**Background**
Councils, orchards and solar parks have banks too steep for a person to walk behind a mower or ride on one. They need a remote-controlled tracked lawn mower whose operator stands on safe ground.

**Goals**
- Cut 550 mm wide, with the cutting height set from the transmitter, at least from 20 to 130 mm.
- Work continuously on slopes of 25 degrees, up, down and across, at 3.5 km/h or more on the flat.
- Turn on the spot, also on that slope, and stand still on it with the power off.
- Work a full day away from the mains, with stops of no more than five minutes to renew its energy.
- Factory cost of at most 3,000 euros.

**Constraints**
- 400 machines a year.
- Ready to work, at most 1,050 mm wide for gates, 1,100 mm long for the trailer, and 650 mm high to pass under panels and branches, at every cutting height.
- At most 170 kg, for the trailer's ramps.
- Electrical system of 24 V, to share chargers with the customers' other machines.
- Blade tip speed of at most 96.5 m/s, as mower standards ask. The machine must pass the thrown-object test for rotary mowers.
- A stop control on the machine itself must stop travel and shut off the cutter's drive, also while the machine runs downhill.
- Used in wet grass, dust and rain. Grass must not build up where it stops a moving part.
- Blades and wear parts must be changeable with hand tools.

**Design reasoning**

**What the slope asks of the tracks**

I design for 150 kg, or 1,472 N. On 25 degrees the slope pulls 1,472 x sin 25 = 622 N. Rolling, at a tenth of the load, adds 133 N. Each track must therefore pull about 378 N continuously.

Turning on the spot is harder. If all the weight sits on the end wheels, 302 mm from the middle, and friction is 0.7, the turn takes 0.7 x 1,472 x 0.302 = 311 Nm. Over 782 mm between the tracks that is 398 N a side.

Tipping is less of a worry. With the centre of gravity as high as 400 mm, the machine tips sideways at atan(391/400) = 44 degrees. If it also lies 60 mm behind the middle, the machine tips backwards at atan(242/400) = 31.

**Where the energy comes from**

A battery mower is quiet and simple. An hour at about 3 kW takes 3 kWh, though, and lead batteries at 39 Wh/kg would weigh 77 kg for that hour. Lithium cells would strain the cost aim. A petrol engine refuels in minutes, so I take a 196 cc vertical-shaft engine.

Driving the tracks from it by shafts or hydraulics means following an engine that moves with the deck, as shown below. Cables follow easily. So the engine drives a 28 V, 2,000 W generator, which charges two 12 V, 12 Ah batteries in series. Brushed gearmotors drive the tracks.

**Tracks as triangles, to keep the motors out of the deck**

With a low, flat track the sprocket sits at wheel height. A gearmotor with its brake reaches 162 mm inward from its mounting face at y = 286, which leaves 248 mm between the two. A 550 mm cut doesn't fit.

I lift the sprocket to 275 mm, and the motor 68 mm above that, so the deck passes below. Two idlers and a roller carry each track on the ground. The bought track is 148 mm wide with 32 links.

The sprocket's pitch radius is 105 mm:

- The climb takes 378 x 0.105 = 40 Nm, against 45 Nm rated.
- A turn on the slope adds 38 Nm, so 78 Nm against a peak of 100.
- At 100 rpm the track runs at 0.66 x 100 / 60 = 1.1 m/s, or 4.0 km/h.
- At 100 Nm the track pulls 952 N. With 300 N of preload in each run, the shaft carries 1.55 kN, 47 mm outside the outer bearing. That bearing sees 1.55 x 97/50 = 3.0 kN from the track. The output gear adds 2.9 kN, overhung on the inner bearing, which may see 2.9 x 86/50 + 1.5 = 6.5 kN. That is a 6005's whole static rating, so the gearbox's maker must confirm or enlarge it.
- The 6 mm key sees 10,000 / (26 x 2.5) = 154 MPa. The sprocket's ductile iron has no grade yet; it must be one like GJS-400, which yields at 250 MPa.

Spur gears roll back, so each motor has a spring-applied brake. Encoders would hold a straighter line, but the operator watches the machine anyway. The cost aim leaves them out.

**Engine and deck rise together**

A fixed engine would need a belt that follows the deck through its whole travel. I put the blade directly on the crankshaft and lift everything, about 440 N. The generator's belt runs under a folded bridge, 47 mm high, between engine and deck. At the highest cut the engine's top is then at 514 mm.

Vertical slides would clog with grass. Four equal arms of 230 mm on plain bushes keep the deck level instead. A cross tube joins the two front cranks, and tie rods move the rear ones.

Two 1,500 N actuators push at a radius of 58 mm:

- At the top the deck needs 440 x 0.227 = 100 Nm, and the actuators give 2 x 1,500 x 0.058 = 174 Nm.
- At the bottom it needs 59 Nm, or 88 with the nose down a 25-degree slope, and they give 104 Nm, because their lever has shrunk to 35 mm. Friction and clinging grass come on top, so this lift is to be tested; if it stalls, stronger actuators are needed.

They use 40 mm of a 50 mm stroke, and their screws lock themselves.

**A cutter that gives way to stones**

A rigid bar blade is cheaper, but passes every blow to the crankshaft. Two blades swing on steel bushes under a 6 mm carrier. Each pulls about 0.23 kg x 0.172 m x 335² = 4.4 kN at 3,200 rpm. The bush's spigot, 14 mm across and 4.5 high below its chamfer, bears that at 70 MPa, a fifth of the carrier's yield strength.

The tip runs at 0.275 x 335 = 92 m/s, so 3,200 rpm is close to the ceiling. Rubber flaps close the front of the deck. Twenty-five chains hang at the rear, where the clippings leave. They wear, and a bar welded to the deck would keep them from being changed with hand tools, so four bolts through the rear lip hold their bar under the deck. A plain bar there would hang them at least 7 mm lower, into the ground at the lowest cut. This one is cut from 4 mm sheet with a tooth for each chain, which stands up through the deck. Beyond the last tooth at each end a horn stands 2 mm higher, or the outermost chains would slide off while the bar is out; to change a chain, one lifts it over the horn.

The climb takes about 1.1 kW of electricity. The engine gives 12 Nm x 335 = 4.0 kW, which leaves about 2.4 kW for the blade if the generator and its belt are 70% efficient.

**Steel cut and folded, because there are only 400**

Press tools for a hood or deck don't pay back at 400 a year. Walls, deck, box and hood are laser-cut and folded, which asks for flat faces, straight creases and relief at the corners. The walls are 3 mm S235, the hood 1.5 mm DC01. Slots and tabs locate the box and the deck's hangers for welding.

Wheels and sprockets add up to 3,200 castings a year. That pays for sand-casting patterns, with draft on the hubs. The wheels are then turned; the sprocket's teeth stay as cast. Pins, axles, spacers and pulleys are turned. The rubber skirt is die-cut.

Two 40 mm square rails, two cross members and the walls form the frame. The wall's folded foot and three ribs carry each track beam. I estimate about 100 MPa in the wall during a turn, still to be tested.

**Stopping, and leads that move**

The stop button opens the main contactor. Its second contact breaks a separate loop that feeds the brakes and the ignition relay and enables the gate drivers. The machine therefore stops even when the motors generate downhill.

The electrical box has a welded rim and a foam seal under its lid. Slots behind the batteries let their gas out. Leads leave through membrane grommets. The engine's leads hang in loops long enough for the lift, and those of the lid's buttons in loops for the open lid.

**Building it and getting back in**

1. Weld and coat the frame, hood, deck and cranks.
2. Fit the wheels, gearmotors and sprockets, then the cranks and actuators.
3. Thread the chains on their bar and bolt it under the deck. Build engine, generator and belt on the bridge, bolt it to the deck, and add the cutter.
4. Raise the deck from below and pin it to the cranks.
5. Fit the tracks, fill the box, run the leads, and close the hood.

Blades come off from below with one bolt and lock nut each. So do the guard chains, together with their bar, once its four bolts are out. The belt takes longer: cutter, hub, hatch cover and the generator's guard come off, and the generator slides 20 mm in.

**Check against the brief**

- Cut: met, 550 mm.
- Cutting height: met in range, 5 to 155 mm at the blade's edge; the lift from the bottom with the nose down a slope is to be tested.
- Width: met, 931 mm over the track tensioners.
- Length: met, 962 mm at the lowest cut, where the arms carry the tail pipe ahead of the nose.
- Height: met, 550 mm with the throttle pulled out.
- Mass: 150 kg estimated without fuel, to be weighed.
- Speed: met, 4.0 km/h.
- Slope of 25 degrees: met on torque for climbing and turning. Grip on wet grass, which needs a friction of at least tan 25 = 0.47 and more in a turn, tipping on the climb and the engine's lubrication at that angle are to be tested.
- Standing still: to be tested. Each brake must hold 33 / 30 = 1.1 Nm at the motor.
- Full day with short stops: refuelling suits it; running time per tank is to be tested.
- 24 V: met.
- Tip speed: 92 m/s at 3,200 rpm. The limit is reached at 3,350 rpm, so the governor's top speed without load is to be tested.
- Thrown objects, rain and build-up of grass: to be tested, the first with the guard chains on their bolted bar.
- Stop control: it cuts the travel motors and the ignition. How far the machine rolls downhill before the brakes hold it is to be tested. The blade has no brake or clutch and runs down by itself; that time is to be measured. Someone could reach under the deck meanwhile, so before release the engine must get a flywheel brake that a spring applies whenever the ignition is cut, at some extra cost. That need is missed, and the model doesn't have the brake. On a mower that one walks behind, the operator's hand holds it off through a cable; here a solenoid or magnet on the stop button's loop must do so. Its pull, travel and current, its place on the engine and the brake's torque for this cutter have still to be worked out, and the time must be measured again with it.
- Hand tools: met for blades, belt, tracks, rubber flaps and guard chains, though the belt is slow to change. Sprockets and whole wheels unbolt too; how to change the pressed-in bearings and bushes without a press has yet to be worked out.
- Volume: met; no sheet-metal part needs a press tool of its own.
- Cost: not costed; a priced list of parts and labour, with the flywheel brake, must show whether 3,000 euros is kept. Folded sheet, brushed motors without encoders and lead batteries serve it.

I accept some weak spots. Each side leaves 190 mm uncut beside the blade. The track tensioners have no springs, so tension must be checked by hand. There is no brake resistor, so the machine slows on long descents once the batteries are full. That one stays open, as the brief wants continuous work downhill: the speed left and the heat in the windings must be worked out before release, and a resistor added if either is unfit.

design.py (build123d, millimetres) builds the pieces and their assembly, and ends with product, the parts list, where each made piece names the folder of its shop programs. Its other words: bodies: what moves as one, the first standing still; joins: how the copies of a body hold; joints: a tree, each at 0 in the pose drawn; loops: pins that close a linkage; couples: gears, screws, belts and cables; followers: pushed along until they touch; rolls: how it runs on the floor; cables: drawn only; order: each copy with the way it comes from, and how far; show: about six seconds of the product at work; along: threaded on before the wire is fixed; slings: cloth or cord fast to two bodies; yearly: how many are made in a year; spec: the ratings, loads, sizes and flows of such a product; drives: what moves each axis. Part 1 of 4:

FILE: design.py
"""Remote-controlled tracked slope mower, 550 mm cut. The nose points to -x; the left side is -y."""
import math

from build123d import *


SIDES = (-1, 1)  # left, right
ENDS = (-1, 1)  # front, rear
PIN_PLAY, CUT_PLAY, WELD_PLAY = 0.05, 0.3, 0.5  # off a pin; on a laser-cut hole or beside a flange that springs; at each side between weldments

# Tracks: 148 x 60 x 32
TRACK_Y = 391
TRACK_W = 148
TRACK_LINKS = 32
TRACK_PHASE, TRACK_SEAM = 17, 80  # first window and the ridge of the moulded joint, from the start of the upper run
BAND_T = 17  # in the lane that the wheels run on
BAND_EDGE_T = 7
CORD_DEPTH = 15.5  # pitch line, from the lane
LUG_H = 11
LUG_SWEEP = 16
HORN_H = 22
HORN_GAP = 30
WINDOW_L, WINDOW_W = 30, 16

# Wheels
IDLER_X, IDLER_Z, IDLER_D = 302, 105, 154
ROLLER_Z, ROLLER_D = 92, 128
RIM_W, RIM_T = 24, 9
WEB_T = 8
HUB_D, HUB_W = 64, 54
CAST_DRAFT = 2
BORE_CHAMFER, SMALL_CHAMFER = 0.8, 0.5  # lead-ins
BEARING_D, BEARING_OD, BEARING_W = 20, 47, 14  # 6204-2RS
WHEEL_BORE = BEARING_OD - 0.02  # N7
CLIP_GROOVE_D, CLIP_GROOVE_W, CLIP_T = 49.5, 1.85, 1.75  # DIN 472 47
SPACER_D, SPACER_BORE, SPACER_L, SPACER_LEAD = 28, 20.2, 15, 1.2
AXLE_D, AXLE_L, AXLE_THREAD, AXLE_TAP_L, AXLE_BORE = 19.98, 72.5, 12, 24, 10.2
SPROCKET_X, SPROCKET_Z = 172, 275
SPROCKET_TEETH = 11  # the number that meshes with the pitch of 60 at this diameter
SPROCKET_ROOT_R, SPROCKET_TIP_R, SPROCKET_T = 89.5, 108, 12
TOOTH_ROOT_W, TOOTH_TIP_W = 23, 15
SPROCKET_WEB_D, SPROCKET_WEB_H = 160, 5
SPROCKET_HUB_D, SPROCKET_HUB_L = 46, 21
KIDNEY_R, KIDNEY_W, KIDNEY_ARC, KIDNEY_AT = 52, 28, 32, 18

# Track beams and tensioners
BEAM_T, BEAM_INSIDE = 4, 3 * SPACER_L + 2 * BEARING_W + 2 * WELD_PLAY  # a wheel goes in freely; its bolts draw the flanges onto the spacers
BEAM_HALF = BEAM_INSIDE / 2 + BEAM_T
BEAM_TOP, BEAM_BOTTOM = 135, 70
BEAM_END_X, BEAM_END_R = 312, 31
BEAM_BACK_X = 250  # the folded back ends here
BEAM_SLOT_X, BEAM_SLOT_L, BEAM_SLOT_W = 274, 92, 14
WHEEL_GAP_W, ROLLER_GAP_L, IDLER_GAP_X = 36, 140, 182
ROD_OFF = 19.5  # tension rod, from the beam's face
ROD_L, ROD_HOLE = 120, 13
ANGLE_T, ANGLE_REACH, ANGLE_R, ANGLE_W = 4, 27, 21, 28
LUG_X, LUG_W, LUG_R, PLATE_T = 188, 34, 7, 6

# Body
HALF_W = 295
WALL_T = 3
INSIDE = HALF_W - WALL_T
NOSE_X, NOSE_BOTTOM, NOSE_CREASE, NOSE_LEAN = -409, 293, 411, 35
TOP_Z = 537
WALL_FLANGE = (89, 318, 32)  # from x, to x, width
FOOT_FRONT, FOOT_Z = -200, 123
FOOT_BACK = 245
ARCH_X, ARCH_Z, ARCH_R = -308, 257, 64
BOX_FRONT, BOX_BACK, BOX_FLOOR, BOX_T = 323, 478, 358, 2
BOX_CHAMFER = (458, 392)  # leaves the floor at x, meets the back at z
LID_CREASE, LID_SLOPE, LID_LIP = 343, 14, 24
BOX_TABS = ((435, 476), (335, 375))  # front wall's in z, floor's in x
TUBE, TUBE_WALL, TUBE_R = 40, 2, 4
RAIL_Z, RAIL_FRONT, RAIL_L = 297, -378, 480
RAIL_Y, RAIL_TOP = INSIDE - TUBE / 2, RAIL_Z + TUBE / 2
REAR_MEMBER_X = 340
FRONT_MEMBER_L, REAR_MEMBER_L = 2 * (INSIDE - TUBE), 2 * INSIDE
VENT_HOLE = 6
RIB_T, RIB_H = 8, 167
RIB_X = (-196, 43, 238)  # the last, behind the sprocket, takes the pull of the track
GUSSET = (50, 48)  # behind the front rib, round the rail: reach, depth
RAIL_SLOT = (-250, 282, 28, 3)  # the rail is welded through it: x, z, length, width
SILL_Z = 315
FRONT_WINDOW = [(-379, SILL_Z, 10), (-95, SILL_Z, 16), (-95, 469, 40), (-379, 414, 22)]
MIDDLE_WINDOW = (-15, 375, 108, -65)  # centre x, z, radius, front edge
REAR_WINDOW = [(140, 438, 30), (262, 420, 26), (262, 508, 26), (140, 509, 34)]
LENS_SLOT = [(26, 493, 4), (78, 478, 55), (131, 509, 3), (78, 509, 60)]
MOTOR_SLIT = ((206, 388), (218, 430), 3)
NOSE_SCREWS = [(-396, 311), (-384, 422)]
SHOULDER_SCREWS = [(-167, 470), (58, 517)]
NOSE_FOOT, CHIN_X, CHIN_W = 24, -397, 30  # the nose's lower flange rests on two brackets, with a screw under each lamp

# Hood, by its inner faces
SKIN_T = 1.5
SEAM = 0.25  # root gap of the welded creases
HOOD_SLOPE = 11.7
HOOD_HALF = INSIDE - CUT_PLAY - SKIN_T
CORNER_Z, CROWN_Z, CROWN_Y = 436, 475, 97
RIDGE_X, RIDGE_Y = -159, 246
HOOD_END, HORN_Y, BAY_X, BAY_Y = 86, 260, -22, 215
BIG_VENT = [(28, 78), (231, 210), (272, 211)]  # up the slope from the crown, half width
SMALL_VENT = [(-42, 48), (10, 49), (-24, 91)]  # centres of its corners: along the crease, away from it
SMALL_VENT_R = 25
MESH_T, MESH_HOLE, MESH_PITCH, MESH_LAP = 1, 4.5, 7, 12
LAMP_Y, LAMP_Z, LAMP_D, LAMP_H = 170, 357, 84, 13

# Travel drives
MOTOR_X, MOTOR_Z = 183, 343
MOTOR_OFFSET = math.hypot(MOTOR_X - SPROCKET_X, MOTOR_Z - SPROCKET_Z)
MOTOR_LEAN = math.degrees(math.atan2(MOTOR_Z - SPROCKET_Z, MOTOR_X - SPROCKET_X))
GEAR_FACE = INSIDE - PLATE_T
GEAR_DISC_R, GEAR_BOSS_R, GEAR_CASE_R, GEAR_CASE_FLAT, GEAR_CASE_T = 58, 28, 51, 43, 40
GEAR_BOLTS = [(u, side * v) for u, v in ((-18, 39), (16, 44)) for side in SIDES]
LAYSHAFT = (41, 14)
GEAR_STAGE = 5.5  # each of two
MOTOR_D, MOTOR_L, BRAKE_L = 104, 98, 24
OUTPUT_D, END_WASHER_T = 20, 4
SHAFT_SHOULDER = TRACK_Y - SPROCKET_T / 2 - SPROCKET_HUB_L - GEAR_FACE
SPROCKET_L = SPROCKET_HUB_L + SPROCKET_T + SPROCKET_WEB_H

# Lift
PIVOT_X = (-298, 22)
ARM_L, ARM_DROOP = 230, 14.5
LEVER_LEAN = 10
TIE_R, CROSS_R = 56, 94
PUSH_R, PUSH_LEAN = 58, 11
CRANK_T, CRANK_Y = 8, 234
CROSS_D, CROSS_WALL, CROSS_HALF = 22, 3, 288
BOSS_D, BOSS_NECK_D, BOSS_L = 32, 28, 30
PIVOT_D, HANGER_PIN_D, SMALL_PIN_D = 14, 12, 8
PIVOT_SEAT, HANGER_SEAT = PIVOT_D + 2, HANGER_PIN_D + 2  # H7, for the bushes
EYE_W, FORK_GAP = 19, 20
ACTUATOR_PIN = (-88, 339)
CLEVIS_L, CLEVIS_W, CLEVIS_SLOT, CLEVIS_SHANK = 48, 16, 32, 12  # DIN 71752 G8 x 32; its end and its slot's end from the pin
TIE_D, TIE_THREAD, TIE_THREAD_L, TIE_IN = 10, 8, 34, 12
CUT_LOW, CUT_HIGH, CUT_NOW = 5, 155, 135  # of the edge; the deck's rim, 5 lower, runs from 0 to 150
ACTUATOR_STROKE, LIFT_ROOM = 50, 8  # the limit switches are set to those heights on assembly; at the top, this much is still free

# Deck, as it stands at CUT_NOW
DECK_T, DECK_TOP, DECK_HALF = 3, CUT_NOW + 65, 286
DECK_FRONT, DECK_BACK, DECK_SKIRT, DECK_LIP = -327, 340, 70, 30
BLADE_X = -20
FLAP_T, FLAPS, FLAP_SLIT = 5, 7, 3
FLAP_PITCH = 81
STRIP_W, STRIP_SHIFT, SKIRT_SCREW_Z, SKIRT_HOLE = 20, 2, DECK_TOP - 19, 5.5
CHAINS, CHAIN_PITCH, CHAIN_X = 25, 22.5, 314  # their lower links hang side by side, flat to the blade; they stop stones and let the clippings out
CHAIN_WIRE, CHAIN_LINK, CHAIN_W, CHAIN_LINKS = 5, 35, 20, 2  # DIN 5685 C
CHAIN_BAR, CHAIN_BAR_L, CHAIN_BAR_H = 4, 556, 16  # runs through their top links, under the deck; its teeth stand as far above the deck as it is thick
CHAIN_HORN = (6, 2)  # keeps the last chain on the bar: reach from that chain's middle, height above the teeth; the chains are lifted over it
CHAIN_BOLTS, CHAIN_BOLT_Z = [side * k * CHAIN_PITCH for k in (3.5, 10.5) for side in SIDES], DECK_TOP - 15  # between the chains, through the deck's rear lip
HATCH, HATCH_X, HATCH_LAP, HATCH_T, HUB_PLAY = (384, 180), 82, 24, 2, 1.5  # belt and engine bolts are reached through it from below
HATCH_SCREWS = [(HATCH_X + k * (HATCH[0] - HATCH_LAP) / 2, side * (HATCH[1] + HATCH_LAP) / 2) for k in (-1, 0, 1) for side in SIDES]
BRIDGE_T, BRIDGE_H, BRIDGE_HALF, BRIDGE_FOOT = 4, 47, 132, 32
BRIDGE_FRONT, BRIDGE_BACK, BRIDGE_DRAIN = -140, 294, 2  # its end lips close the belt in, but for this gap
BRIDGE_TOP = DECK_TOP + BRIDGE_H
BRIDGE_BOLTS = [(x, side * (BRIDGE_HALF + 18)) for x in (-115, 76, 267) for side in SIDES]
ENGINE_PCD, CRANKSHAFT_D = 203, 25  # SAE vertical-shaft flange
PULLEY_D, GENERATOR_PULLEY_D, PULLEY_W, PULLEY_CHAMFER = 100, 80, 20, 0.6
BELT_W, BELT_H, BELT_PITCH_H, BELT_C = 13, 8, 3.3, 228  # section A
GROOVE_DEPTH, GROOVE_ANGLE = 12.5, 34  # ISO 4183 for pulleys up to 118, on which the belt's flanks close to this angle
BELT_Z = BRIDGE_TOP - 22
GENERATOR_X, GENERATOR_BOLT, GENERATOR_SHAFT_D = BLADE_X + BELT_C, (30, 76), 17
GENERATOR_FOOT, GENERATOR_IN, GENERATOR_OUT = 10, 20, 25  # it slides in to take the belt, and out to tension it
GENERATOR_R, JACK_H, JACK_L, JACK_TAP, JACK_LAP = 60, 10, 50, 46, 22  # an M8 bolt draws it back toward a lug on the bridge
OUTLET, OUTLET_DROP, OUTLET_L = (-186, 130, 52), 40, 38  # the muffler's, from the engine's flange
TAIL_D, TAIL_WALL, TAIL_R, TAIL_LAP = 25, 1.5, 50, 20
TAIL_END = (-335, -11)  # under the front member and past the skirt, from the engine's flange
RELAY, RELAY_SCREW = (108, 84), (108, 56)
CLIP_REACH, CLIP_D, CLIP_BAND = 18, 14, 0.8  # the P-clips under the cover's right screws
COVER_HALF, COVER_TOP, COVER_FRONT, COVER_BACK, COVER_FOOT = 95, 453, 136, 286, 24
COVER_SCREWS = [(x, side * (COVER_HALF + 13)) for x in (165, 269) for side in SIDES]
BLADE_T, BLADE_W, BLADE_TIP, BLADE_DROP, BLADE_BOLT_R = 3, 50, 274, 17, 92  # swung right round, a blade passes under all the bolts
BLADE_EDGE_L, BLADE_BEVEL = 100, 25
BUSH_D, BUSH_L, BUSH_BORE = 20, BLADE_T + CUT_PLAY, 10.5  # a blade swings on it, while its bolt is fully tight
BUSH_FLANGE, BUSH_SPIGOT = (32, 3), (14, 5)  # under the blade, and in the carrier: diameter, height
CARRIER_Z = CUT_NOW + BLADE_DROP + BUSH_L
BLADE_HUB_D, BLADE_HUB_R, BLADE_FLANGE_D, BLADE_FLANGE_T, DRIVE_BOLT_R = 44, 2, 84, 8, 31
BLADE_HUB_L = BELT_Z - PULLEY_W / 2 - CARRIER_Z - PLATE_T
KEYS = {"sprocket": (6, 6, 32, 3.5, 2.8), "crank": (8, 7, 50, 4, 3.3), "generator": (5, 5, 16, 3, 2.3)}  # DIN 6885 A: b, h, l, t1, t2

# Electrical box
FLOOR_Z, BACK_X = BOX_FLOOR + BOX_T, BOX_BACK - BOX_T
BATTERY = (98, 151, 95)
BATTERY_X, BATTERY_Y = 406, 111  # middle of the pair
STRAP_W, STRAP_T, STRAP_FOOT, STRAP_TAB, STRAP_PLAY = 30, 3, 26, 24, 0.8
FOAM_T, FOAM_GAP, DRAINS = 6, 4, [(445, side * 278) for side in SIDES]  # foam free and squeezed
SEAL, SEAL_W, SEAL_DOWN = (137, 578), 9, 70  # a closed frame on the lid's slope, with its middle this far from the crease
RIM_DOWN = SKIN_T + FOAM_GAP  # the box's rim, below the lid's top; water that passes the lid's edges runs off on it, outside the seal
AIR_SLOT, AIR_SLOTS, AIR_PITCH, AIR_Y, AIR_Z = (30, 3), 3, 36, 130, 475  # behind the batteries: air comes in at the chamfer, and their gas leaves under the lid's lip
BATTERY_PAD = (80, 26)
STRAP_SCREW_Y = BATTERY[1] + 18
BOARD_L, BOARD_W, BOARD_T, BOARD_EDGE, BOARD_R = 170, 120, 2, 5, 3
BOARD_X, BOARD_Y, STANDOFF_L = 391, -155, 10
BOARD_HOLES = [(a * (BOARD_W / 2 - BOARD_EDGE), b * (BOARD_L / 2 - BOARD_EDGE)) for a in ENDS for b in SIDES] + [(44.5, -3.5)]  # the last bears the push on its terminals
BRIDGE_X, BRIDGE_Y, BRIDGE_PITCH = -24, 50, 30  # the row of half bridges, a pair to each travel motor
SPREADER, SPREADER_SCREW = (25, 160, 6), 50  # carries their heat to the box's floor
PAD_T = STANDOFF_L - BOX_T - SPREADER[2]
NAMES = ("left", "right")
BOARD_TERMINALS = {
    **{f"{name} {pole}": (-52, side * BRIDGE_Y + end * BRIDGE_PITCH / 2) for side, name in zip(SIDES, NAMES) for end, pole in zip(ENDS, "AB")},
    **{name: (54, -66 + 14 * k) for k, name in enumerate(("left lift", "right lift", "lamps", "stop", "brakes", "starter", "ignition"))},
    "plus": (-50, 11), "minus": (-50, -11), "receiver": (54, 46), "buttons": (54, 62)}
SUPPLY_HOLE, SUPPLY_PINS = 1.45, [(2.54 * (i - 1.5), 2.54 * (j - 1.5)) for i in range(4) for j in range(4)]  # a press-fit terminal's
BREAKER, BREAKER_SCREWS = (390, 430), [(a * 25, b * 15) for a in ENDS for b in ENDS]
SOCKET, SOCKET_SCREW = (388, 489), 19
STOP_Y, CONTACTOR_Y, TERMINAL_Y, RECEIVER_Y, BACK_Z = -88, -148, -244, 40, 445
BACK_SCREW = 26  # each unit's two screws, from its middle
BACK_SCREWS = [(y + side * BACK_SCREW, BACK_Z) for y in (CONTACTOR_Y, RECEIVER_Y) for side in SIDES] + [(TERMINAL_Y, BACK_Z + end * BACK_SCREW) for end in ENDS]
BLOCK, WAY_PITCH = (58, 42, 28), 14  # the fuse block, with three ways across and four down
GROMMETS = {"left": (-250, 392), "right": (250, 392), "engine": (-112, 432)}
LEAD_R, LEAD_ANGLES = 8, (30, 90, 150)  # a grommet's six holes, each way from its top
SIDE_LEADS, ENGINE_LEADS = (5, 5, 3), (6.5, 5, 5)
EARTH_STUD = (273, 499)
BUTTON_Y, BUTTON_PITCH, METER_Y, PANEL_DOWN = -40, 76, -138, 83
METER = (26, 68)
HINGE_Y, HINGE_L, HINGE_D, HINGE_W = 180, 60, 6, 17
HINGE_X, HINGE_Z = BOX_FRONT + 1.5, TOP_Z - 2
HINGE_SEAT = TOP_Z - RIM_DOWN - HINGE_Z
HINGE_STUDS, HINGE_STUD_L, HINGE_FLOAT = [(10, end * 18) for end in ENDS], 11, 1  # M4, from the pin; they have this much play each way in the rim
LATCH_Y, LATCH_Z, LATCH_EAR = 200, 461, (-27, 11.5)
LATCH_SCREWS = [(side * LATCH_Y + end * LATCH_EAR[1], LATCH_Z + LATCH_EAR[0]) for side in SIDES for end in ENDS]
THROTTLE, THROTTLE_PULL = (237, -156, 475), 30
BRACKET_T, BRACKET_W = 4, 40
TRANSMITTER = (228, -10)
EYE_H, EYE_HOLE, EYE_RIM, EYE_BORE = 13, 16, 4, 11
EYE_Y, WALL_EYES, RAIL_EYE_X = INSIDE - EYE_H, ((-88, 466), (112, 432)), -28  # the hood rests on the front ones
PLUG_L, LAMP_PLUG, LIFT_PLUG, BRAKE_PLUG = 36, (-372, 222, 400), (30, 274, 330), (262, 198, 400)
STAY_EYE, STAY_Y, STAY_D = (445, 470), EYE_Y - (EYE_HOLE + EYE_RIM) / 2, 3
LID_OPEN = 140  # its weight holds it against its stays even on a steep slope


# ---------------------------------------------------------------- geometry that follows from the sizes

def sin(degrees):
    return math.sin(math.radians(degrees))


def cos(degrees):
    return math.cos(math.radians(degrees))


def tan(degrees):
    return math.tan(math.radians(degrees))


def polar(radius, degrees, about=(0, 0)):
    return about[0] + radius * cos(degrees), about[1] + radius * sin(degrees)


def at(x, y, z, up=(0, 0, 1), along=None):
    """A place whose z points along up and whose x points along along."""
    return Location(Plane(origin=(x, y, z), x_dir=along or ((0, 1, 0) if abs(up[0]) > 0.9 else (1, 0, 0)), z_dir=up))


def upright(x, y, z):
    """The place of a plate that is sketched in x and z."""
    return at(x, y, z, (0, -1, 0))


def outward(x, y, z, side, turn=0):
    """A place y from the middle on that side, with its z pointing out and its x turned up from the rear."""
    return at(x, side * y, z, (0, side, 0), (cos(turn), 0, sin(turn)))


def tangents(circles):
    """For circles (x, y, r) in clockwise order: the angle of the outward normal on the run from each to the next."""
    pairs = zip(circles, circles[1:] + circles[:1])
    return [math.degrees(math.atan2(b[1] - a[1], b[0] - a[0]) + math.acos((a[2] - b[2]) / math.dist(a[:2], b[:2]))) for a, b in pairs]


def wrapped(circles):
    """The closed line that a band takes round the circles."""
    normals = tangents(circles)
    with BuildLine() as line:
        for k, (a, b) in enumerate(zip(circles, circles[1:] + circles[:1])):
            wrap = (normals[k] - normals[(k + 1) % len(circles)]) % 360
            Line(polar(a[2], normals[k], a), polar(b[2], normals[k], b))
            ThreePointArc(*[polar(b[2], normals[k] - part * wrap, b) for part in (0, 0.5, 1)])
    return line.wire()


def hull(*circles):
    with BuildSketch() as sketch:
        make_face(wrapped(list(circles)).edges())
    return sketch.sketch


def rounded(corners):
    """A polygon of corners (x, y) or (x, y, radius)."""
    with BuildSketch() as sketch:
        Polygon(*[c[:2] for c in corners], align=None)
        for x, y, radius in [c for c in corners if len(c) == 3 and c[2]]:
            fillet(sketch.vertices().sort_by_distance((x, y, 0))[0], radius)
    return sketch.sketch


def both_ways(half):
    """The corners of an outline that is symmetric about its x axis."""
    return half + [(c[0], -c[1], *c[2:]) for c in reversed(half)]


def bent(points, t, radius=None):
    """The section of a folded sheet: one face runs through the points and the metal lies to its left."""
    radius, points = radius or t, [Vector(p) for p in points]
    runs = [(b - a).normalized() for a, b in zip(points, points[1:])]
    face, back = [], []
    for p, before, after in zip(points, runs[:1] + runs, runs + runs[-1:]):
        q = p + Vector(0, 0, 1).cross(before + after) * (t / (1 + before.dot(after)))
        turn = before.cross(after).Z
        outer, inner = (0, 0) if abs(turn) < 1e-6 else (radius + t, radius) if turn > 0 else (radius, radius + t)
        face.append((p.X, p.Y, outer))
        back.append((q.X, q.Y, inner))
    return rounded(face + back[::-1])


def next_flat(plane, a, b, angle, t):
    """The plane beyond a bend along the edge from a to b of a flat that lies on the plane, to the edge's left:
    origin in the middle of the edge, x toward a, y away from the bend."""
    a, b = plane.from_local_coords(a), plane.from_local_coords(b)
    run = (b - a).normalized()
    normal = plane.z_dir * cos(angle) + run.cross(plane.z_dir) * sin(angle)
    return Plane(origin=(a + b) / 2 + (normal - plane.z_dir) * t, x_dir=-run, z_dir=normal)


def fold_down(plane, a, b, angle, t):
    """Adds that bend, and gives the plane beyond it."""
    p, q = plane.from_local_coords(a), plane.from_local_coords(b)
    revolve(Face(Wire.make_polygon([p, q, q + plane.z_dir * t, p + plane.z_dir * t])), Axis(p - plane.z_dir * t, q - p), angle)
    return next_flat(plane, a, b, angle, t)


def seen(plane, point):
    """A point of the product in a plane's own x and y."""
    local = plane.to_local_coords(Vector(point))
    return local.X, local.Y


def turned(profile):
    """A solid of revolution about z, from corners (r, z) or (r, z, radius)."""
    with BuildPart() as part:
        revolve(Plane.XZ * rounded(profile), Axis.Z)
    return part.part


UP = (Align.CENTER, Align.CENTER, Align.MIN)
DOWN = (Align.CENTER, Align.CENTER, Align.MAX)

CORD_CIRCLES = [(-IDLER_X, IDLER_Z, IDLER_D / 2 + CORD_DEPTH), (SPROCKET_X, SPROCKET_Z, SPROCKET_ROOT_R + CORD_DEPTH), (IDLER_X, IDLER_Z, IDLER_D / 2 + CORD_DEPTH)]
TRACK_PITCH = wrapped(CORD_CIRCLES).length / TRACK_LINKS


def on_track(way):
    """The plane on the track's pitch line, that far from the start of its upper run: x along it, z outward."""
    normals, way = tangents(CORD_CIRCLES), way % (TRACK_PITCH * TRACK_LINKS)
    for k, (a, b) in enumerate(zip(CORD_CIRCLES, CORD_CIRCLES[1:] + CORD_CIRCLES[:1])):
        normal = normals[k]
        start = polar(a[2], normal, a)
        run, wrap = math.dist(start, polar(b[2], normal, b)), b[2] * math.radians((normal - normals[(k + 1) % 3]) % 360)
        if way <= run + wrap:
            normal -= math.degrees(max(way - run, 0) / b[2])
            x, z = polar(way, normal - 90, start) if way <= run else polar(b[2], normal, b)
            return Plane(origin=(x, 0, z), x_dir=(sin(normal), 0, -cos(normal)), z_dir=(cos(normal), 0, sin(normal)))
        way -= run + wrap


MESHING = on_track(TRACK_PHASE + 9 * TRACK_PITCH).z_dir  # a window that lies on the sprocket
SPROCKET_TURN = math.degrees(math.atan2(MESHING.Z, MESHING.X))
WHEELS = [(side, x, z) for side in SIDES for x, z in ((-IDLER_X, IDLER_Z), (0, ROLLER_Z), (IDLER_X, IDLER_Z))]


def on_nose(y, z):
    return Vector(NOSE_X + SKIN_T + (z - NOSE_CREASE) * tan(NOSE_LEAN), y, z)


def on_hood(x, y):
    return Vector(x, y, CROWN_Z + (x - on_nose(0, CROWN_Z).X) * tan(HOOD_SLOPE))


ROOF_Z = TOP_Z - SKIN_T
ROOF_X = on_nose(0, CROWN_Z).X + (ROOF_Z - CROWN_Z) / tan(HOOD_SLOPE)
HOOD_TIP_X = on_nose(0, CORNER_Z).X + (ROOF_Z - CORNER_Z) / tan(HOOD_SLOPE)
UPHILL = Vector(cos(HOOD_SLOPE), 0, sin(HOOD_SLOPE))
HOOD_PLANE = Plane(origin=on_nose(0, CROWN_Z), x_dir=UPHILL, z_dir=UPHILL.cross(Vector(0, 1, 0)))


def crease(side):
    """The bend from the crown down to the triangular facet with the small vent."""
    crown, ridge, corner = on_nose(side * CROWN_Y, CROWN_Z), on_hood(RIDGE_X, side * RIDGE_Y), on_nose(side * HOOD_HALF, CORNER_Z)
    angle = HOOD_PLANE.z_dir.get_angle((ridge - crown).cross(corner - crown) * side)
    return HOOD_PLANE, *[seen(HOOD_PLANE, p) for p in (crown, ridge)][::-side], angle, SKIN_T


ARM_TIP = polar(ARM_L, -ARM_DROOP)
TIE_PIN, CROSS_AT, PUSH_PIN = polar(TIE_R, 90 + LEVER_LEAN), polar(CROSS_R, 90 + LEVER_LEAN), polar(PUSH_R, 90 - PUSH_LEAN)
FRONT_PIVOT = (PIVOT_X[0], RAIL_Z)
PUSH_AT = (FRONT_PIVOT[0] + PUSH_PIN[0], RAIL_Z + PUSH_PIN[1])
ACTUATOR_L = math.dist(ACTUATOR_PIN, PUSH_AT)
PUSH_WAY = ((PUSH_AT[0] - ACTUATOR_PIN[0]) / ACTUATOR_L, 0, (PUSH_AT[1] - ACTUATOR_PIN[1]) / ACTUATOR_L)
HANGER_Z, HANGER_Y = RAIL_Z + ARM_TIP[1], CRANK_Y - CRANK_T / 2 - 1 - WELD_PLAY - PLATE_T / 2
HANGERS = [(side, x + ARM_TIP[0]) for x in PIVOT_X for side in SIDES]
HANGER_TAB = 30
PIVOTS = [(side, x) for x in PIVOT_X for side in SIDES]
BOSS_OUT = INSIDE - TUBE - 1 - WELD_PLAY  # a bush's flange lies between boss and rail
TIE_L = PIVOT_X[1] - PIVOT_X[0] - 2 * (CLEVIS_L - TIE_IN)
PINS = {  # diameter, grip, head's diameter and height, groove for a DIN 6799 clip
    "pivot": (PIVOT_D, HALF_W - BOSS_OUT + BOSS_L + 1 + 1.5 * WELD_PLAY, 22, 6, 10),
    "hanger": (HANGER_PIN_D, CRANK_T + 1 + PLATE_T + 3 * WELD_PLAY, 18, 3, 9),
    "actuator": (SMALL_PIN_D, FORK_GAP + 2 * PLATE_T + 1.5 * WELD_PLAY, 14, 2.5, 6),
    "clevis": (SMALL_PIN_D, CLEVIS_W + 0.2, 14, 2.5, 6)}
E_CLIPS = {6: (12, 0.7), 9: (18.5, 1.1), 10: (20, 1.2)}  # groove: outside, thickness
PIN_END, PIN_CHAMFER = 2, 0.8
CHAIN_Y = [(k - (CHAINS - 1) / 2) * CHAIN_PITCH for k in range(CHAINS)]
CHAIN_Z = DECK_TOP + CHAIN_BAR + CHAIN_W / 2 - CHAIN_WIRE - math.sqrt((CHAIN_W / 2 - CHAIN_WIRE) ** 2 - (CHAIN_BAR / 2) ** 2)
CHAIN_SPACER_L = DECK_BACK - DECK_T - CHAIN_X - CHAIN_BAR / 2
CHAIN_BOLT_AT = [at(DECK_BACK, y, CHAIN_BOLT_Z, (1, 0, 0), (0, 0, 1)) for y in CHAIN_BOLTS]
SKIRT_Y = [(k - (FLAPS - 1) / 2) * FLAP_PITCH for k in range(FLAPS)]
LIP_AT = at(DECK_FRONT, 0, SKIRT_SCREW_Z, (-1, 0, 0), (0, -1, 0))
ENGINE_BOLTS = [polar(ENGINE_PCD / 2, 45 + 90 * k) for k in range(4)]
GENERATOR_BOLTS = [(a * GENERATOR_BOLT[0], b * GENERATOR_BOLT[1]) for a in ENDS for b in SIDES]
LID_BACK = BOX_BACK + 0.5 + SKIN_T
PANEL = Plane(origin=(LID_CREASE + PANEL_DOWN * cos(LID_SLOPE), 0, TOP_Z - PANEL_DOWN * sin(LID_SLOPE)), x_dir=(cos(LID_SLOPE), 0, -sin(LID_SLOPE)), z_dir=(sin(LID_SLOPE), 0, cos(LID_SLOPE)))
SEAL_PLANE = PANEL.shift_origin(PANEL.from_local_coords((SEAL_DOWN - PANEL_DOWN, 0)))
HINGE_BOLTS = [(HINGE_X + x, side * HINGE_Y + y) for side in SIDES for x, y in HINGE_STUDS]
BUTTONS = [BUTTON_Y + k * BUTTON_PITCH for k in range(4)]


def lid_top(x, below=0):
    return TOP_Z - (x - LID_CREASE) * tan(LID_SLOPE) - below / cos(LID_SLOPE)


def crank_turn(cut):
    """How far the cranks turn from the drawn pose to give that cutting height; lowering is positive."""
    return math.degrees(math.asin((-ARM_TIP[1] + CUT_NOW - cut) / ARM_L)) - ARM_DROOP


def stroke(cut):
    """How far the actuators' rods move out from the drawn pose to give that cutting height."""
    return math.dist(ACTUATOR_PIN, polar(PUSH_R, 90 - PUSH_LEAN - crank_turn(cut), FRONT_PIVOT)) - ACTUATOR_L


# ---------------------------------------------------------------- frame

def gear_opening():
    """The keyhole for the gearbox's disc and boss, with its four bolt holes, in the product's x and z."""
    with BuildSketch() as sketch:
        with Locations(Location((SPROCKET_X, SPROCKET_Z), MOTOR_LEAN)):
            Circle(GEAR_BOSS_R + CUT_PLAY)
            with Locations((MOTOR_OFFSET, 0)):
                Circle(GEAR_DISC_R + 1)
            with Locations(*GEAR_BOLTS):
                Circle(4.5)
    return sketch.sketch


def side_wall(switchgear):
    """The left wall; its outer face lies on y = 0."""
    start, end, width = WALL_FLANGE
    fold, foot, low = TOP_Z - 2 * WALL_T, FOOT_Z + 2 * WALL_T, BEAM_TOP
    corner_x, corner_z = on_nose(0, CORNER_Z).X - 1, CORNER_Z + 2
    outline = [(NOSE_X, ARCH_Z, 14), (ARCH_X, ARCH_Z, ARCH_R), (ARCH_X, 175, 20), (-270, low, 15), (FOOT_FRONT, low), (FOOT_FRONT, foot),
               (FOOT_BACK, foot), (FOOT_BACK, low), (310, low, 10), (363, 190, 20), (363, 311, 10),  # below the track's top
               (411, BOX_FLOOR - 2, 10), (BOX_CHAMFER[0] + 1, BOX_FLOOR - 2, 6), (LID_BACK, BOX_CHAMFER[1] - 1, 6), (LID_BACK, lid_top(LID_BACK), 3),
               (LID_CREASE, TOP_Z), (BOX_FRONT, TOP_Z), (BOX_FRONT, fold - 3, 1.5), (end, fold - 3, 1.5), (end, fold),
               (start, fold), (start, fold - 3, 1.2), (HOOD_END, fold - 3, 1.2), (HOOD_END, corner_z + (HOOD_END - corner_x) * tan(HOOD_SLOPE)),
               (corner_x, corner_z), (NOSE_X, NOSE_CREASE + 1)]
    x, z, radius, edge = MIDDLE_WINDOW
    with BuildSketch() as window:
        with Locations((x, z)):
            Circle(radius)
        with Locations((edge, SILL_Z)):
            Rectangle(3 * radius, 3 * radius, align=(Align.MIN, Align.MIN), mode=Mode.INTERSECT)
        for near, r in (((edge, z + radius), 40), ((edge, SILL_Z), 12), ((x + radius, SILL_Z), 24)):
            fillet(window.vertices().sort_by_distance((*near, 0))[0], r)
    with BuildPart() as wall:
        with BuildSketch(Plane.XZ):
            add(rounded(outline))
            for opening in (rounded(FRONT_WINDOW), window.sketch, rounded(REAR_WINDOW), rounded(LENS_SLOT), gear_opening()):
                add(opening, mode=Mode.SUBTRACT)
            SlotCenterPoint(tuple((a + b) / 2 for a, b in zip(*MOTOR_SLIT[:2])), MOTOR_SLIT[1], MOTOR_SLIT[2], mode=Mode.SUBTRACT)
            with Locations(RAIL_SLOT[:2]):
                SlotOverall(*RAIL_SLOT[2:], mode=Mode.SUBTRACT)
            with Locations(*NOSE_SCREWS, *SHOULDER_SCREWS):
                Circle(3.5, mode=Mode.SUBTRACT)
            with Locations(*[(x, RAIL_Z) for x in PIVOT_X]):
                Circle((PIVOT_D + CUT_PLAY) / 2, mode=Mode.SUBTRACT)
            (z0, z1), (x0, x1) = BOX_TABS  # slots that locate the box
            with Locations((BOX_FRONT + BOX_T / 2, (z0 + z1) / 2)):
                Rectangle(BOX_T + CUT_PLAY, z1 - z0 + CUT_PLAY, mode=Mode.SUBTRACT)
            with Locations(((x0 + x1) / 2, BOX_FLOOR + BOX_T / 2)):
                Rectangle(x1 - x0 + CUT_PLAY, BOX_T + CUT_PLAY, mode=Mode.SUBTRACT)
            if switchgear:
                with Locations(BREAKER):
                    Rectangle(36.6, 45.6, mode=Mode.SUBTRACT)  # DIN 43880 front of two poles
                    with Locations(*BREAKER_SCREWS):
                        Circle(2.25, mode=Mode.SUBTRACT)
                with Locations(SOCKET):
                    Circle(11.2, mode=Mode.SUBTRACT)
                    with GridLocations(2 * SOCKET_SCREW, 0, 2, 1):
                        Circle(2.25, mode=Mode.SUBTRACT)
        extrude(amount=-WALL_T)
        extrude(Plane.YZ.offset(start) * bent([(width, TOP_Z), (0, TOP_Z), (0, fold - 5)], WALL_T), end - start, dir=(1, 0, 0))
        extrude(Plane.YZ.offset(FOOT_FRONT) * bent([(HALF_W - TRACK_Y + BEAM_HALF, FOOT_Z), (WALL_T, FOOT_Z), (WALL_T, foot + 5)], WALL_T), FOOT_BACK - FOOT_FRONT, dir=(1, 0, 0))
    return wall.part


def make_left_wall():
    return side_wall(switchgear=True)


def make_right_wall():
    with BuildPart() as wall:
        add(side_wall(switchgear=False).mirror(Plane.XZ))
    return wall.part


def square_tube(length, holes, d, both_walls):
    """Along x, about its middle; the holes run along y."""
    with BuildPart() as tube:
        with BuildSketch(Plane.YZ):
            RectangleRounded(TUBE, TUBE, TUBE_R)
            RectangleRounded(TUBE - 2 * TUBE_WALL, TUBE - 2 * TUBE_WALL, TUBE_R - TUBE_WALL, mode=Mode.SUBTRACT)
        extrude(amount=length / 2, both=True)
        with BuildSketch(Plane.XZ):
            with Locations(*[(x, 0) for x in holes]):
                Circle(d / 2)
        extrude(amount=TUBE, both=both_walls, mode=Mode.SUBTRACT)
    return tube.part


RAIL_HOLES, RAIL_HOLE_D = [x - RAIL_FRONT - RAIL_L / 2 for x in PIVOT_X], 14.25


def make_rail():
    return square_tube(RAIL_L, RAIL_HOLES, RAIL_HOLE_D, True)


def make_front_member():
    return square_tube(FRONT_MEMBER_L, [0], VENT_HOLE, False)


def make_rear_member():
    return square_tube(REAR_MEMBER_L, [0], VENT_HOLE, False)


def plate(sketch, t):
    """A flat piece about its middle plane."""
    with BuildPart() as part:
        extrude(sketch, t / 2, both=True)
    return part.part


def make_motor_plate():
    front, back = RAIL_FRONT + RAIL_L, REAR_MEMBER_X - TUBE / 2
    with BuildSketch() as sketch:
        add(rounded([(front, 226, 15), (240, 226, 30), (back, RAIL_Z - TUBE / 2), (back, RAIL_TOP), (270, MOTOR_Z, 20), (front, MOTOR_Z, 10)]))
        add(gear_opening(), mode=Mode.SUBTRACT)
    return plate(sketch.sketch, PLATE_T)


def make_bulkhead():
    """Closes the bay between the box and the rear member."""
    with BuildSketch() as sketch:
        Rectangle(2 * INSIDE, BOX_FLOOR - RAIL_TOP)
        chamfer(sketch.vertices(), 5)
    return plate(sketch.sketch, BOX_T)


def make_wall_rib():
    """Stands on the wall's foot and reaches over the beam's back; x runs out from the wall."""
    beam, back = TRACK_Y - BEAM_HALF - HALF_W, BEAM_TOP - FOOT_Z - WALL_T
    toe = TRACK_Y - WHEEL_GAP_W / 2 - HALF_W - 2
    return plate(rounded([(6, 0), (beam, 0), (beam, back), (toe, back), (toe, back + 4), (18, 66, 40), (17, 112, 100), (11, RIB_H, 5), (0, RIB_H), (0, 6)]), RIB_T)


def make_rail_gusset():
    """Grips the rail's underside and inner face, and so takes the rib's moment into it as a twist; x runs in from the wall, y up from the rail's underside."""
    (reach, depth), inner, top = GUSSET, TUBE + CUT_PLAY, TUBE - TUBE_R
    return plate(rounded([(TUBE_R, 0), (0, -TUBE_R), (0, -depth), (3, -depth), (14, -depth / 2, 30), (reach, -10, 10), (reach, TUBE / 2), (inner + 3, top), (inner, top), (inner, 0, 3)]), RIB_T)


def make_nose_bracket():
    """About its screw; its back end is welded to the front member."""
    back, front = RAIL_FRONT - CHIN_X, NOSE_X + 2 * SKIN_T - CHIN_X
    with BuildSketch() as sketch:
        add(rounded(both_ways([(front, -CHIN_W / 2, 8), (back, -CHIN_W / 2)])))
        Circle(3.5, mode=Mode.SUBTRACT)
    return plate(sketch.sketch, WALL_T)


def make_track_beam():
    fold = BEAM_TOP - 2 * BEAM_T
    with BuildSketch() as flange:
        Polygon((-BEAM_END_X, BEAM_BOTTOM), (BEAM_END_X, BEAM_BOTTOM), (BEAM_END_X, fold), (-BEAM_END_X, fold), align=None)
        for end in ENDS:
            add(hull((end * BEAM_END_X, BEAM_BOTTOM + BEAM_END_R, BEAM_END_R), (end * (BEAM_BACK_X + 8), (BEAM_BOTTOM + fold) / 2, (fold - BEAM_BOTTOM) / 2)))
        with Locations(*[(end * BEAM_SLOT_X, IDLER_Z) for end in ENDS]):
            SlotOverall(BEAM_SLOT_L, BEAM_SLOT_W, mode=Mode.SUBTRACT)
        with Locations((0, ROLLER_Z)):
            Circle(6.5, mode=Mode.SUBTRACT)
    with BuildPart() as beam:
        extrude(Plane.YZ * bent([(BEAM_HALF, fold - 5), (BEAM_HALF, BEAM_TOP), (-BEAM_HALF, BEAM_TOP), (-BEAM_HALF, fold - 5)], BEAM_T), BEAM_BACK_X, both=True)
        for side in SIDES:
            extrude(Plane.XZ.offset(side * (BEAM_HALF - BEAM_T / 2)) * flange.sketch, BEAM_T / 2, both=True)
        with BuildSketch(Plane.XY.offset(BEAM_TOP)):  # the wheels stand up through the back
            SlotOverall(ROLLER_GAP_L, WHEEL_GAP_W)
            with GridLocations(2 * BEAM_BACK_X, 0, 2, 1):
                SlotOverall(2 * (BEAM_BACK_X - IDLER_GAP_X), WHEEL_GAP_W)
        extrude(amount=-BEAM_T, mode=Mode.SUBTRACT)
    return beam.part


def eye_lug(base, height, radius, hole, tab=0):
    """A lug that stands on y = 0 with its hole at height; a tab locates it in the deck."""
    with BuildSketch() as sketch:
        add(hull((0, height, radius), (base / 2 - 3, 3, 3), (3 - base / 2, 3, 3)))
        Rectangle(base, 3, align=(Align.CENTER, Align.MIN))
        if tab:
            Rectangle(tab, DECK_T, align=(Align.CENTER, Align.MAX))
        with Locations((0, height)):
            Circle(hole / 2, mode=Mode.SUBTRACT)
    return plate(sketch.sketch, PLATE_T)


def make_tension_lug():
    high = ROD_OFF + ANGLE_W / 2
    with BuildSketch() as sketch:
        add(rounded([(-LUG_W / 2, 0), (LUG_W / 2, 0), (LUG_W / 2, high, LUG_R), (-LUG_W / 2, high, LUG_R)]))
        with Locations((0, ROD_OFF)):
            Circle(ROD_HOLE / 2, mode=Mode.SUBTRACT)
    return plate(sketch.sketch, PLATE_T)


def make_actuator_lug():
    return eye_lug(36, ACTUATOR_PIN[1] - RAIL_TOP, 11, SMALL_PIN_D + CUT_PLAY)


def make_tension_angle(drilled=True):
    """Lies on the beam round the axle bolt; its tab stands up at +x."""
    tab = ANGLE_REACH + ANGLE_T
    with BuildPart() as angle:
        extrude(Plane.XZ * bent([(0, 0), (tab, 0), (tab, ROD_OFF)], ANGLE_T), ANGLE_W / 2, both=True)
        with BuildSketch():
            Circle(ANGLE_R)
            with Locations((ANGLE_REACH - ANGLE_T - 2, 0)):
                Rectangle(3 * ANGLE_R, 3 * ANGLE_R, align=(Align.MAX, Align.CENTER), mode=Mode.INTERSECT)
        extrude(amount=ANGLE_T)
        with BuildSketch(Plane.YZ.offset(ANGLE_REACH)):
            with Locations((0, ROD_OFF)):
                Circle(ANGLE_W / 2)
                Rectangle(ANGLE_W, ANGLE_W, align=(Align.CENTER, Align.MIN), mode=Mode.INTERSECT)
        extrude(amount=ANGLE_T)
        Hole(ROD_HOLE / 2)
        if drilled:
            with Locations(at(tab, 0, ROD_OFF, (1, 0, 0))):
                Hole(ROD_HOLE / 2, 2 * ANGLE_T)
    return angle.part


# ---------------------------------------------------------------- electrical box

def make_box():
    top, (z0, z1), (x0, x1) = TOP_Z - RIM_DOWN - BOX_T, *BOX_TABS
    back_top = lid_top(BOX_BACK, RIM_DOWN) - BOX_T * cos(LID_SLOPE)
    section = [(BOX_FRONT, top), (BOX_FRONT, BOX_FLOOR), (BOX_CHAMFER[0], BOX_FLOOR), (BOX_BACK, BOX_CHAMFER[1]), (BOX_BACK, back_top)]
    with BuildPart() as box:
        extrude(Plane.XZ * bent(section, BOX_T), INSIDE, both=True)
        with Locations((BOX_FRONT + BOX_T / 2, 0, (z0 + z1) / 2)):
            Box(BOX_T, 2 * HALF_W, z1 - z0)
        with Locations(((x0 + x1) / 2, 0, BOX_FLOOR + BOX_T / 2)):
            Box(x1 - x0, 2 * HALF_W, BOX_T)
        with BuildSketch(Plane.YZ.offset(BOX_FRONT)):
            with Locations(*GROMMETS.values()):
                Circle(15)
            with Locations(EARTH_STUD):
                Circle(2)
        extrude(amount=BOX_T, mode=Mode.SUBTRACT)
        with BuildSketch(Plane.YZ.offset(BACK_X)):
            with Locations((STOP_Y, BACK_Z)):
                Circle(22.3 / 2)
            with Locations((RECEIVER_Y, BACK_Z)):
                Circle(3.5)
            with Locations(*BACK_SCREWS):
                Circle(2.25)
            with Locations(*LATCH_SCREWS):
                Circle(2.7)
        extrude(amount=BOX_T, mode=Mode.SUBTRACT)
        low, high = Vector(BOX_CHAMFER[0], AIR_Y, BOX_FLOOR), Vector(BOX_BACK, AIR_Y, BOX_CHAMFER[1])
        inlet = Plane(origin=(low + high) / 2, x_dir=(0, 1, 0), z_dir=Vector(0, 1, 0).cross(high - low))
        outlet = Plane(origin=(BOX_BACK, AIR_Y, AIR_Z), x_dir=(0, 1, 0), z_dir=(1, 0, 0))
        with BuildSketch(inlet, outlet):
            with GridLocations(AIR_PITCH, 0, AIR_SLOTS, 1):
                SlotOverall(*AIR_SLOT)
        extrude(amount=-BOX_T, mode=Mode.SUBTRACT)
        with BuildSketch(Plane.XY.offset(BOX_FLOOR)):
            with Locations(*[(BOARD_X + x, BOARD_Y + y) for x, y in BOARD_HOLES]):
                Circle(2.1)
            with Locations(*[(BATTERY_X, BATTERY_Y + side * STRAP_SCREW_Y) for side in SIDES]):
                Circle(3.2)
            with Locations(*[(BOARD_X + BRIDGE_X, BOARD_Y + side * SPREADER_SCREW) for side in SIDES]):
                Circle(2.25)
            with Locations(*DRAINS):
                Circle(3)
        extrude(amount=BOX_T, mode=Mode.SUBTRACT)
    return box.part


def make_box_rim():
    """Welded all round on the box and between the walls; the lid's seal lands on it."""
    top = TOP_Z - RIM_DOWN
    section = [(BOX_BACK, lid_top(BOX_BACK, RIM_DOWN)), (LID_CREASE - RIM_DOWN * tan(LID_SLOPE / 2), top), (BOX_FRONT, top)]
    with BuildPart() as rim:
        extrude(Plane.XZ * bent(section, BOX_T), INSIDE, both=True)
        with BuildSketch(SEAL_PLANE.offset(-RIM_DOWN)):
            RectangleRounded(*[size - 2 * SEAL_W - 1 for size in SEAL], 4)
        extrude(amount=-BOX_T, mode=Mode.SUBTRACT)
        with Locations(*[(x, y, top) for x, y in HINGE_BOLTS]):
            Hole(2 + HINGE_FLOAT, BOX_T)
    return rim.part


def make_lid():
    section = [(LID_BACK, lid_top(LID_BACK) - LID_LIP), (LID_BACK, lid_top(LID_BACK)), (LID_CREASE, TOP_Z), (BOX_FRONT, TOP_Z)]
    with BuildPart() as lid:
        extrude(Plane.XZ * bent(section, SKIN_T), INSIDE - 0.7, both=True)
        with BuildSketch(PANEL):
            with Locations(*[(0, y) for y in BUTTONS]):
                Circle(16.2 / 2)
            with Locations((0, METER_Y)):
                Rectangle(*METER)
        extrude(amount=-SKIN_T, mode=Mode.SUBTRACT)
        with Locations(*[(HINGE_X, side * HINGE_Y, TOP_Z) for side in SIDES]):
            Box(HINGE_D + 1, HINGE_L + 2, 4 * SKIN_T, mode=Mode.SUBTRACT)
    return lid.part


def make_battery_strap():
    half, high = BATTERY[1] + STRAP_PLAY, BATTERY[2] + FOAM_GAP
    with BuildPart() as strap:
        extrude(Plane.YZ * bent([(-half - STRAP_FOOT, 0), (-half, 0), (-half, high), (half, high), (half, 0), (half + STRAP_FOOT, 0)], STRAP_T), STRAP_W / 2, both=True)
        reach = BATTERY[0] / 2 + STRAP_PLAY
        for side in SIDES:  # tabs in front of and behind each battery
            extrude(Plane.XZ.offset(side * BATTERY[1] / 2) * bent([(-reach, high - STRAP_TAB), (-reach, high), (reach, high), (reach, high - STRAP_TAB)], STRAP_T), STRAP_W / 2, both=True)
        with GridLocations(0, 2 * STRAP_SCREW_Y, 1, 2):
            Hole(2.75)
    return strap.part


def make_cable_eye():
    """Stands on y = 0; leads pass through it in a grommet, or one of the lid's stays is tied to it."""
    with BuildSketch() as sketch:
        with Locations((0, EYE_H)):
            Circle(EYE_HOLE / 2 + EYE_RIM)
        Rectangle(EYE_HOLE + 2 * EYE_RIM, EYE_H, align=(Align.CENTER, Align.MIN))
        with Locations((0, EYE_H)):
            Circle(EYE_HOLE / 2, mode=Mode.SUBTRACT)
    return plate(sketch.sketch, WALL_T)


def make_throttle_bracket():
    """Its top lies on z = 0, with the throttle's hole at the origin."""
    reach = BOX_FRONT - THROTTLE[0]
    with BuildPart() as bracket:
        extrude(Plane.XZ * bent([(reach, -BRACKET_W), (reach, 0), (0, 0)], BRACKET_T), BRACKET_W / 2, both=True)
        Cylinder(BRACKET_W / 2, BRACKET_T, align=DOWN)
        Hole(5.25)
    return bracket.part


def make_heat_spreader():
    with BuildPart() as spreader:
        Box(*SPREADER)
        with GridLocations(0, 2 * SPREADER_SCREW, 1, 2):
            Hole(2)
    return spreader.part


def make_controller_board():
    with BuildPart() as board:
        with BuildSketch():
            RectangleRounded(BOARD_W, BOARD_L, BOARD_R)
            with Locations(*BOARD_HOLES):
                Circle(1.6, mode=Mode.SUBTRACT)
            with Locations(BOARD_TERMINALS["plus"], BOARD_TERMINALS["minus"]):
                with Locations(*SUPPLY_PINS):
                    Circle(SUPPLY_HOLE / 2, mode=Mode.SUBTRACT)
        extrude(amount=BOARD_T)
    return board.part


# ---------------------------------------------------------------- hood

def big_vent(grow=0):
    (a, front), (b, wide), (c, back) = BIG_VENT
    return both_ways([(a - grow, -front - grow / 2), (b - grow / 3, -wide - grow), (c + grow, -back - grow)])


def make_hood_top():
    crown, ridge, roof = (seen(HOOD_PLANE, p) for p in (on_nose(CROWN_Y, CROWN_Z), on_hood(RIDGE_X, RIDGE_Y), on_hood(ROOF_X, RIDGE_Y)))
    with BuildPart() as hood:
        with BuildSketch(HOOD_PLANE):
            add(rounded(both_ways([(x, -y) for x, y in (crown, ridge, roof)])))
            add(rounded([(*c, 4) for c in big_vent()]), mode=Mode.SUBTRACT)
        extrude(amount=SKIN_T)
        for side in SIDES:  # the triangles fold down along the creases from the crown
            facet, half = fold_down(*crease(side)), math.dist(crown, ridge) / 2
            with BuildSketch(facet):
                Polygon((-half, 0), (half, 0), seen(facet, on_nose(side * HOOD_HALF, CORNER_Z)), align=None)
                add(hull(*[(side * u, v, SMALL_VENT_R) for u, v in SMALL_VENT][::-side]), mode=Mode.SUBTRACT)
            extrude(amount=SKIN_T)
        flat = fold_down(HOOD_PLANE, (roof[0], -RIDGE_Y), roof, HOOD_SLOPE, SKIN_T)
        horn = RIDGE_Y + (HOOD_HALF - RIDGE_Y) * (HOOD_END - ROOF_X) / (HOOD_TIP_X - ROOF_X)
        rim = both_ways([(flat.origin.X, -RIDGE_Y, 0), (HOOD_END, -horn, 0), (HOOD_END, -HORN_Y, 2), (BAY_X, -BAY_Y, 25)])
        with BuildSketch(flat):
            add(rounded([(*seen(flat, (x, y, ROOF_Z)), r) for x, y, r in rim]))
        extrude(amount=SKIN_T)
    return hood.part

def make_left_shoulder():
    corner, ridge = on_nose(-HOOD_HALF, CORNER_Z), on_hood(RIDGE_X, -RIDGE_Y)
    plane = Plane(origin=corner, x_dir=UPHILL, z_dir=UPHILL.cross(ridge - corner))
    angle = plane.z_dir.get_angle(Vector(0, -1, 0))
    edge = SKIN_T * tan(angle / 2)  # where the bend starts
    (x0, wide), (x1, _), (tip, _) = (seen(plane, p) for p in (ridge, on_hood(ROOF_X, -RIDGE_Y), (HOOD_TIP_X, -HOOD_HALF, ROOF_Z)))
    start, end, flange = 32, tip - 16, 24
    with BuildPart() as shoulder:
        with BuildSketch(plane):
            Polygon((10, edge), (tip - 6, edge), (tip - 6, 6 * wide / (tip - x1) - SEAM), (x1, wide - SEAM), (x0, wide - SEAM), (10, 10 * wide / x0 - SEAM), align=None)
        extrude(amount=SKIN_T)
        skirt = fold_down(plane, (start, edge), (end, edge), angle, SKIN_T)
        half = (end - start) / 2
        with BuildSketch(skirt):
            add(rounded([(-half, 0), (half, 0), (half, 14, 4), (half - 150, 14), (half - 170, flange), (-half, flange, 4)]))
            with Locations(*[seen(skirt, (x, -HOOD_HALF, z)) for x, z in SHOULDER_SCREWS]):
                Circle(8.7 / 2, mode=Mode.SUBTRACT)
        extrude(amount=SKIN_T)
        with Locations((WALL_EYES[0][0], -HOOD_HALF, WALL_EYES[0][1] + EYE_HOLE / 2 + EYE_RIM)):  # this notch drops over the wall's eye
            Box(WALL_T + 2 * WELD_PLAY, 4 * SKIN_T, flange, align=DOWN, mode=Mode.SUBTRACT)
    return shoulder.part


def make_right_shoulder():
    with BuildPart() as shoulder:
        add(make_left_shoulder().mirror(Plane.XZ))
    return shoulder.part


def make_nose():
    inner, outside, half = NOSE_X + SKIN_T, HOOD_HALF + SKIN_T, HOOD_HALF - SKIN_T
    facet = Plane(origin=on_nose(0, NOSE_CREASE), x_dir=(sin(NOSE_LEAN), 0, cos(NOSE_LEAN)), z_dir=(-cos(NOSE_LEAN), 0, sin(NOSE_LEAN)))
    corner, crown = (seen(facet, on_nose(0, z))[0] - SEAM for z in (CORNER_Z, CROWN_Z))
    low, high, (ear_x, ear_z) = NOSE_BOTTOM + 4, NOSE_CREASE - 6, NOSE_SCREWS[1]
    ear = [(inner + SKIN_T, low), (ear_x, low, 4), (ear_x, high, 10), (ear_x + 10, ear_z - 4, 4), (ear_x + 10, ear_z + 9, 6), (ear_x - 7, ear_z + 9, 4), (inner + 5, high), (inner + SKIN_T, high)]
    foot = NOSE_BOTTOM + SKIN_T
    with BuildPart() as nose:
        extrude(Plane.XZ * bent([(NOSE_X + NOSE_FOOT, foot), (inner, foot), (inner, NOSE_CREASE), polar(5, 90 - NOSE_LEAN, (inner, NOSE_CREASE))], SKIN_T), half, both=True)
        with BuildSketch(facet):
            Polygon(*both_ways([(3, -HOOD_HALF - 1), (corner, -HOOD_HALF - 1), (corner, 1 - HOOD_HALF), (crown, -CROWN_Y)]), align=None)
        extrude(amount=SKIN_T)
        for side in SIDES:
            turn = [(NOSE_X + 6, side * outside), (NOSE_X, side * outside), (NOSE_X, side * (half - 3))]
            extrude(Plane.XY.offset(low) * bent(turn[::side], SKIN_T), high - low, dir=(0, 0, 1))
            with BuildSketch(Plane.XZ.offset(side * (HOOD_HALF + SKIN_T / 2))):
                add(rounded(ear))
                with Locations(*NOSE_SCREWS):
                    Circle(8.7 / 2, mode=Mode.SUBTRACT)
            extrude(amount=SKIN_T / 2, both=True)
        with Locations(*[at(NOSE_X, side * LAMP_Y, LAMP_Z, (-1, 0, 0)) for side in SIDES]):
            Hole(5.25, SKIN_T)
        with Locations(*[(CHIN_X, side * LAMP_Y, foot) for side in SIDES]):
            Hole(8.7 / 2, SKIN_T)
    return nose.part


def mesh_holes(corners):
    """The middles of the diamond holes inside a convex, anticlockwise outline, clear of its plain border."""
    step, reach = MESH_PITCH / math.sqrt(2), range(-70, 71)
    edges = [(a, b, math.dist(a, b)) for a, b in zip(corners, corners[1:] + corners[:1])]
    spots = [(i * step, j * step) for i in reach for j in reach if (i + j) % 2 == 0]
    return [(x, y) for x, y in spots if all(((b[0] - a[0]) * (y - a[1]) - (b[1] - a[1]) * (x - a[0])) / n > MESH_LAP - 2 for a, b, n in edges)]


def mesh(corners):
    """Perforated sheet, with its top on z = 0."""
    reach = MESH_HOLE / math.sqrt(2)
    holes = [Wire.make_polygon([(x + reach, y), (x, y - reach), (x - reach, y), (x, y + reach)]) for x, y in mesh_holes(corners)]
    with BuildPart() as sheet:
        extrude(Face(Wire.make_polygon(corners), holes), MESH_T, dir=(0, 0, -1), clean=False)
    return sheet.part


BIG_MESH = big_vent(MESH_LAP)
SMALL_MESH = both_ways([(-127, -21), (-82, -63), (-11, -63)])
SMALL_MESH_AT = -16  # along the crease


def make_big_mesh():
    return mesh(BIG_MESH)


def make_small_mesh():
    return mesh(SMALL_MESH)


# ---------------------------------------------------------------- running gear

def wheel_section(d, stock=0):
    """Half a cast wheel's section (r, z) from the hub's face to the inner edge of the rim, with stock left for turning."""
    hub, rim, lean = HUB_D / 2, d / 2 - RIM_T, tan(2 * CAST_DRAFT)
    return [(hub, HUB_W / 2 + stock), (hub + lean * (HUB_W - WEB_T) / 2, WEB_T / 2 + 2, 5), (rim - lean * (RIM_W - WEB_T) / 2, WEB_T / 2, 4), (rim, RIM_W / 2, 1.5)]


def wheel(d):
    bore, seat = WHEEL_BORE / 2, SPACER_L / 2 + BEARING_W
    half = [(bore, seat), (CLIP_GROOVE_D / 2, seat), (CLIP_GROOVE_D / 2, seat + CLIP_GROOVE_W), (bore, seat + CLIP_GROOVE_W), (bore, HUB_W / 2 - BORE_CHAMFER), (bore + BORE_CHAMFER, HUB_W / 2),
            *wheel_section(d), (d / 2 - 1, RIM_W / 2), (d / 2, RIM_W / 2 - 1)]
    return turned(both_ways(half))


def make_idler():
    return wheel(IDLER_D)


def make_roller():
    return wheel(ROLLER_D)


def make_axle():
    r, end, tapped = AXLE_D / 2, AXLE_L / 2, AXLE_THREAD / 2
    return turned(both_ways([(AXLE_BORE / 2, end - AXLE_TAP_L), (tapped, end - AXLE_TAP_L), (tapped, end), (r - BORE_CHAMFER, end), (r, end - BORE_CHAMFER)]))


def make_spacer():
    r, bore, end = SPACER_D / 2, SPACER_BORE / 2, SPACER_L / 2
    return turned(both_ways([(bore, end - SMALL_CHAMFER), (bore + SMALL_CHAMFER, end), (r - SPACER_LEAD, end), (r, end - SPACER_LEAD)]))


def keyway(d, key):
    """The broached slot of a hub, along +x from its axis."""
    with BuildSketch() as sketch:
        Rectangle(d / 2 + KEYS[key][4], KEYS[key][0], align=(Align.MIN, Align.CENTER))
    return sketch.sketch


def sprocket_teeth(inset):
    """The toothed outline, drawn in by the draft."""
    root, tip = SPROCKET_ROOT_R - inset, SPROCKET_TIP_R - inset
    with BuildSketch() as sketch:
        Circle(root)
        with PolarLocations(0, SPROCKET_TEETH):
            add(rounded(both_ways([(SPROCKET_ROOT_R - 4, inset - TOOTH_ROOT_W / 2), (tip, inset - TOOTH_TIP_W / 2, 3 - inset)])))
        fillet([v for v in sketch.vertices() if abs(math.hypot(v.X, v.Y) - root) < 0.01], 3 + inset)
    return sketch.sketch
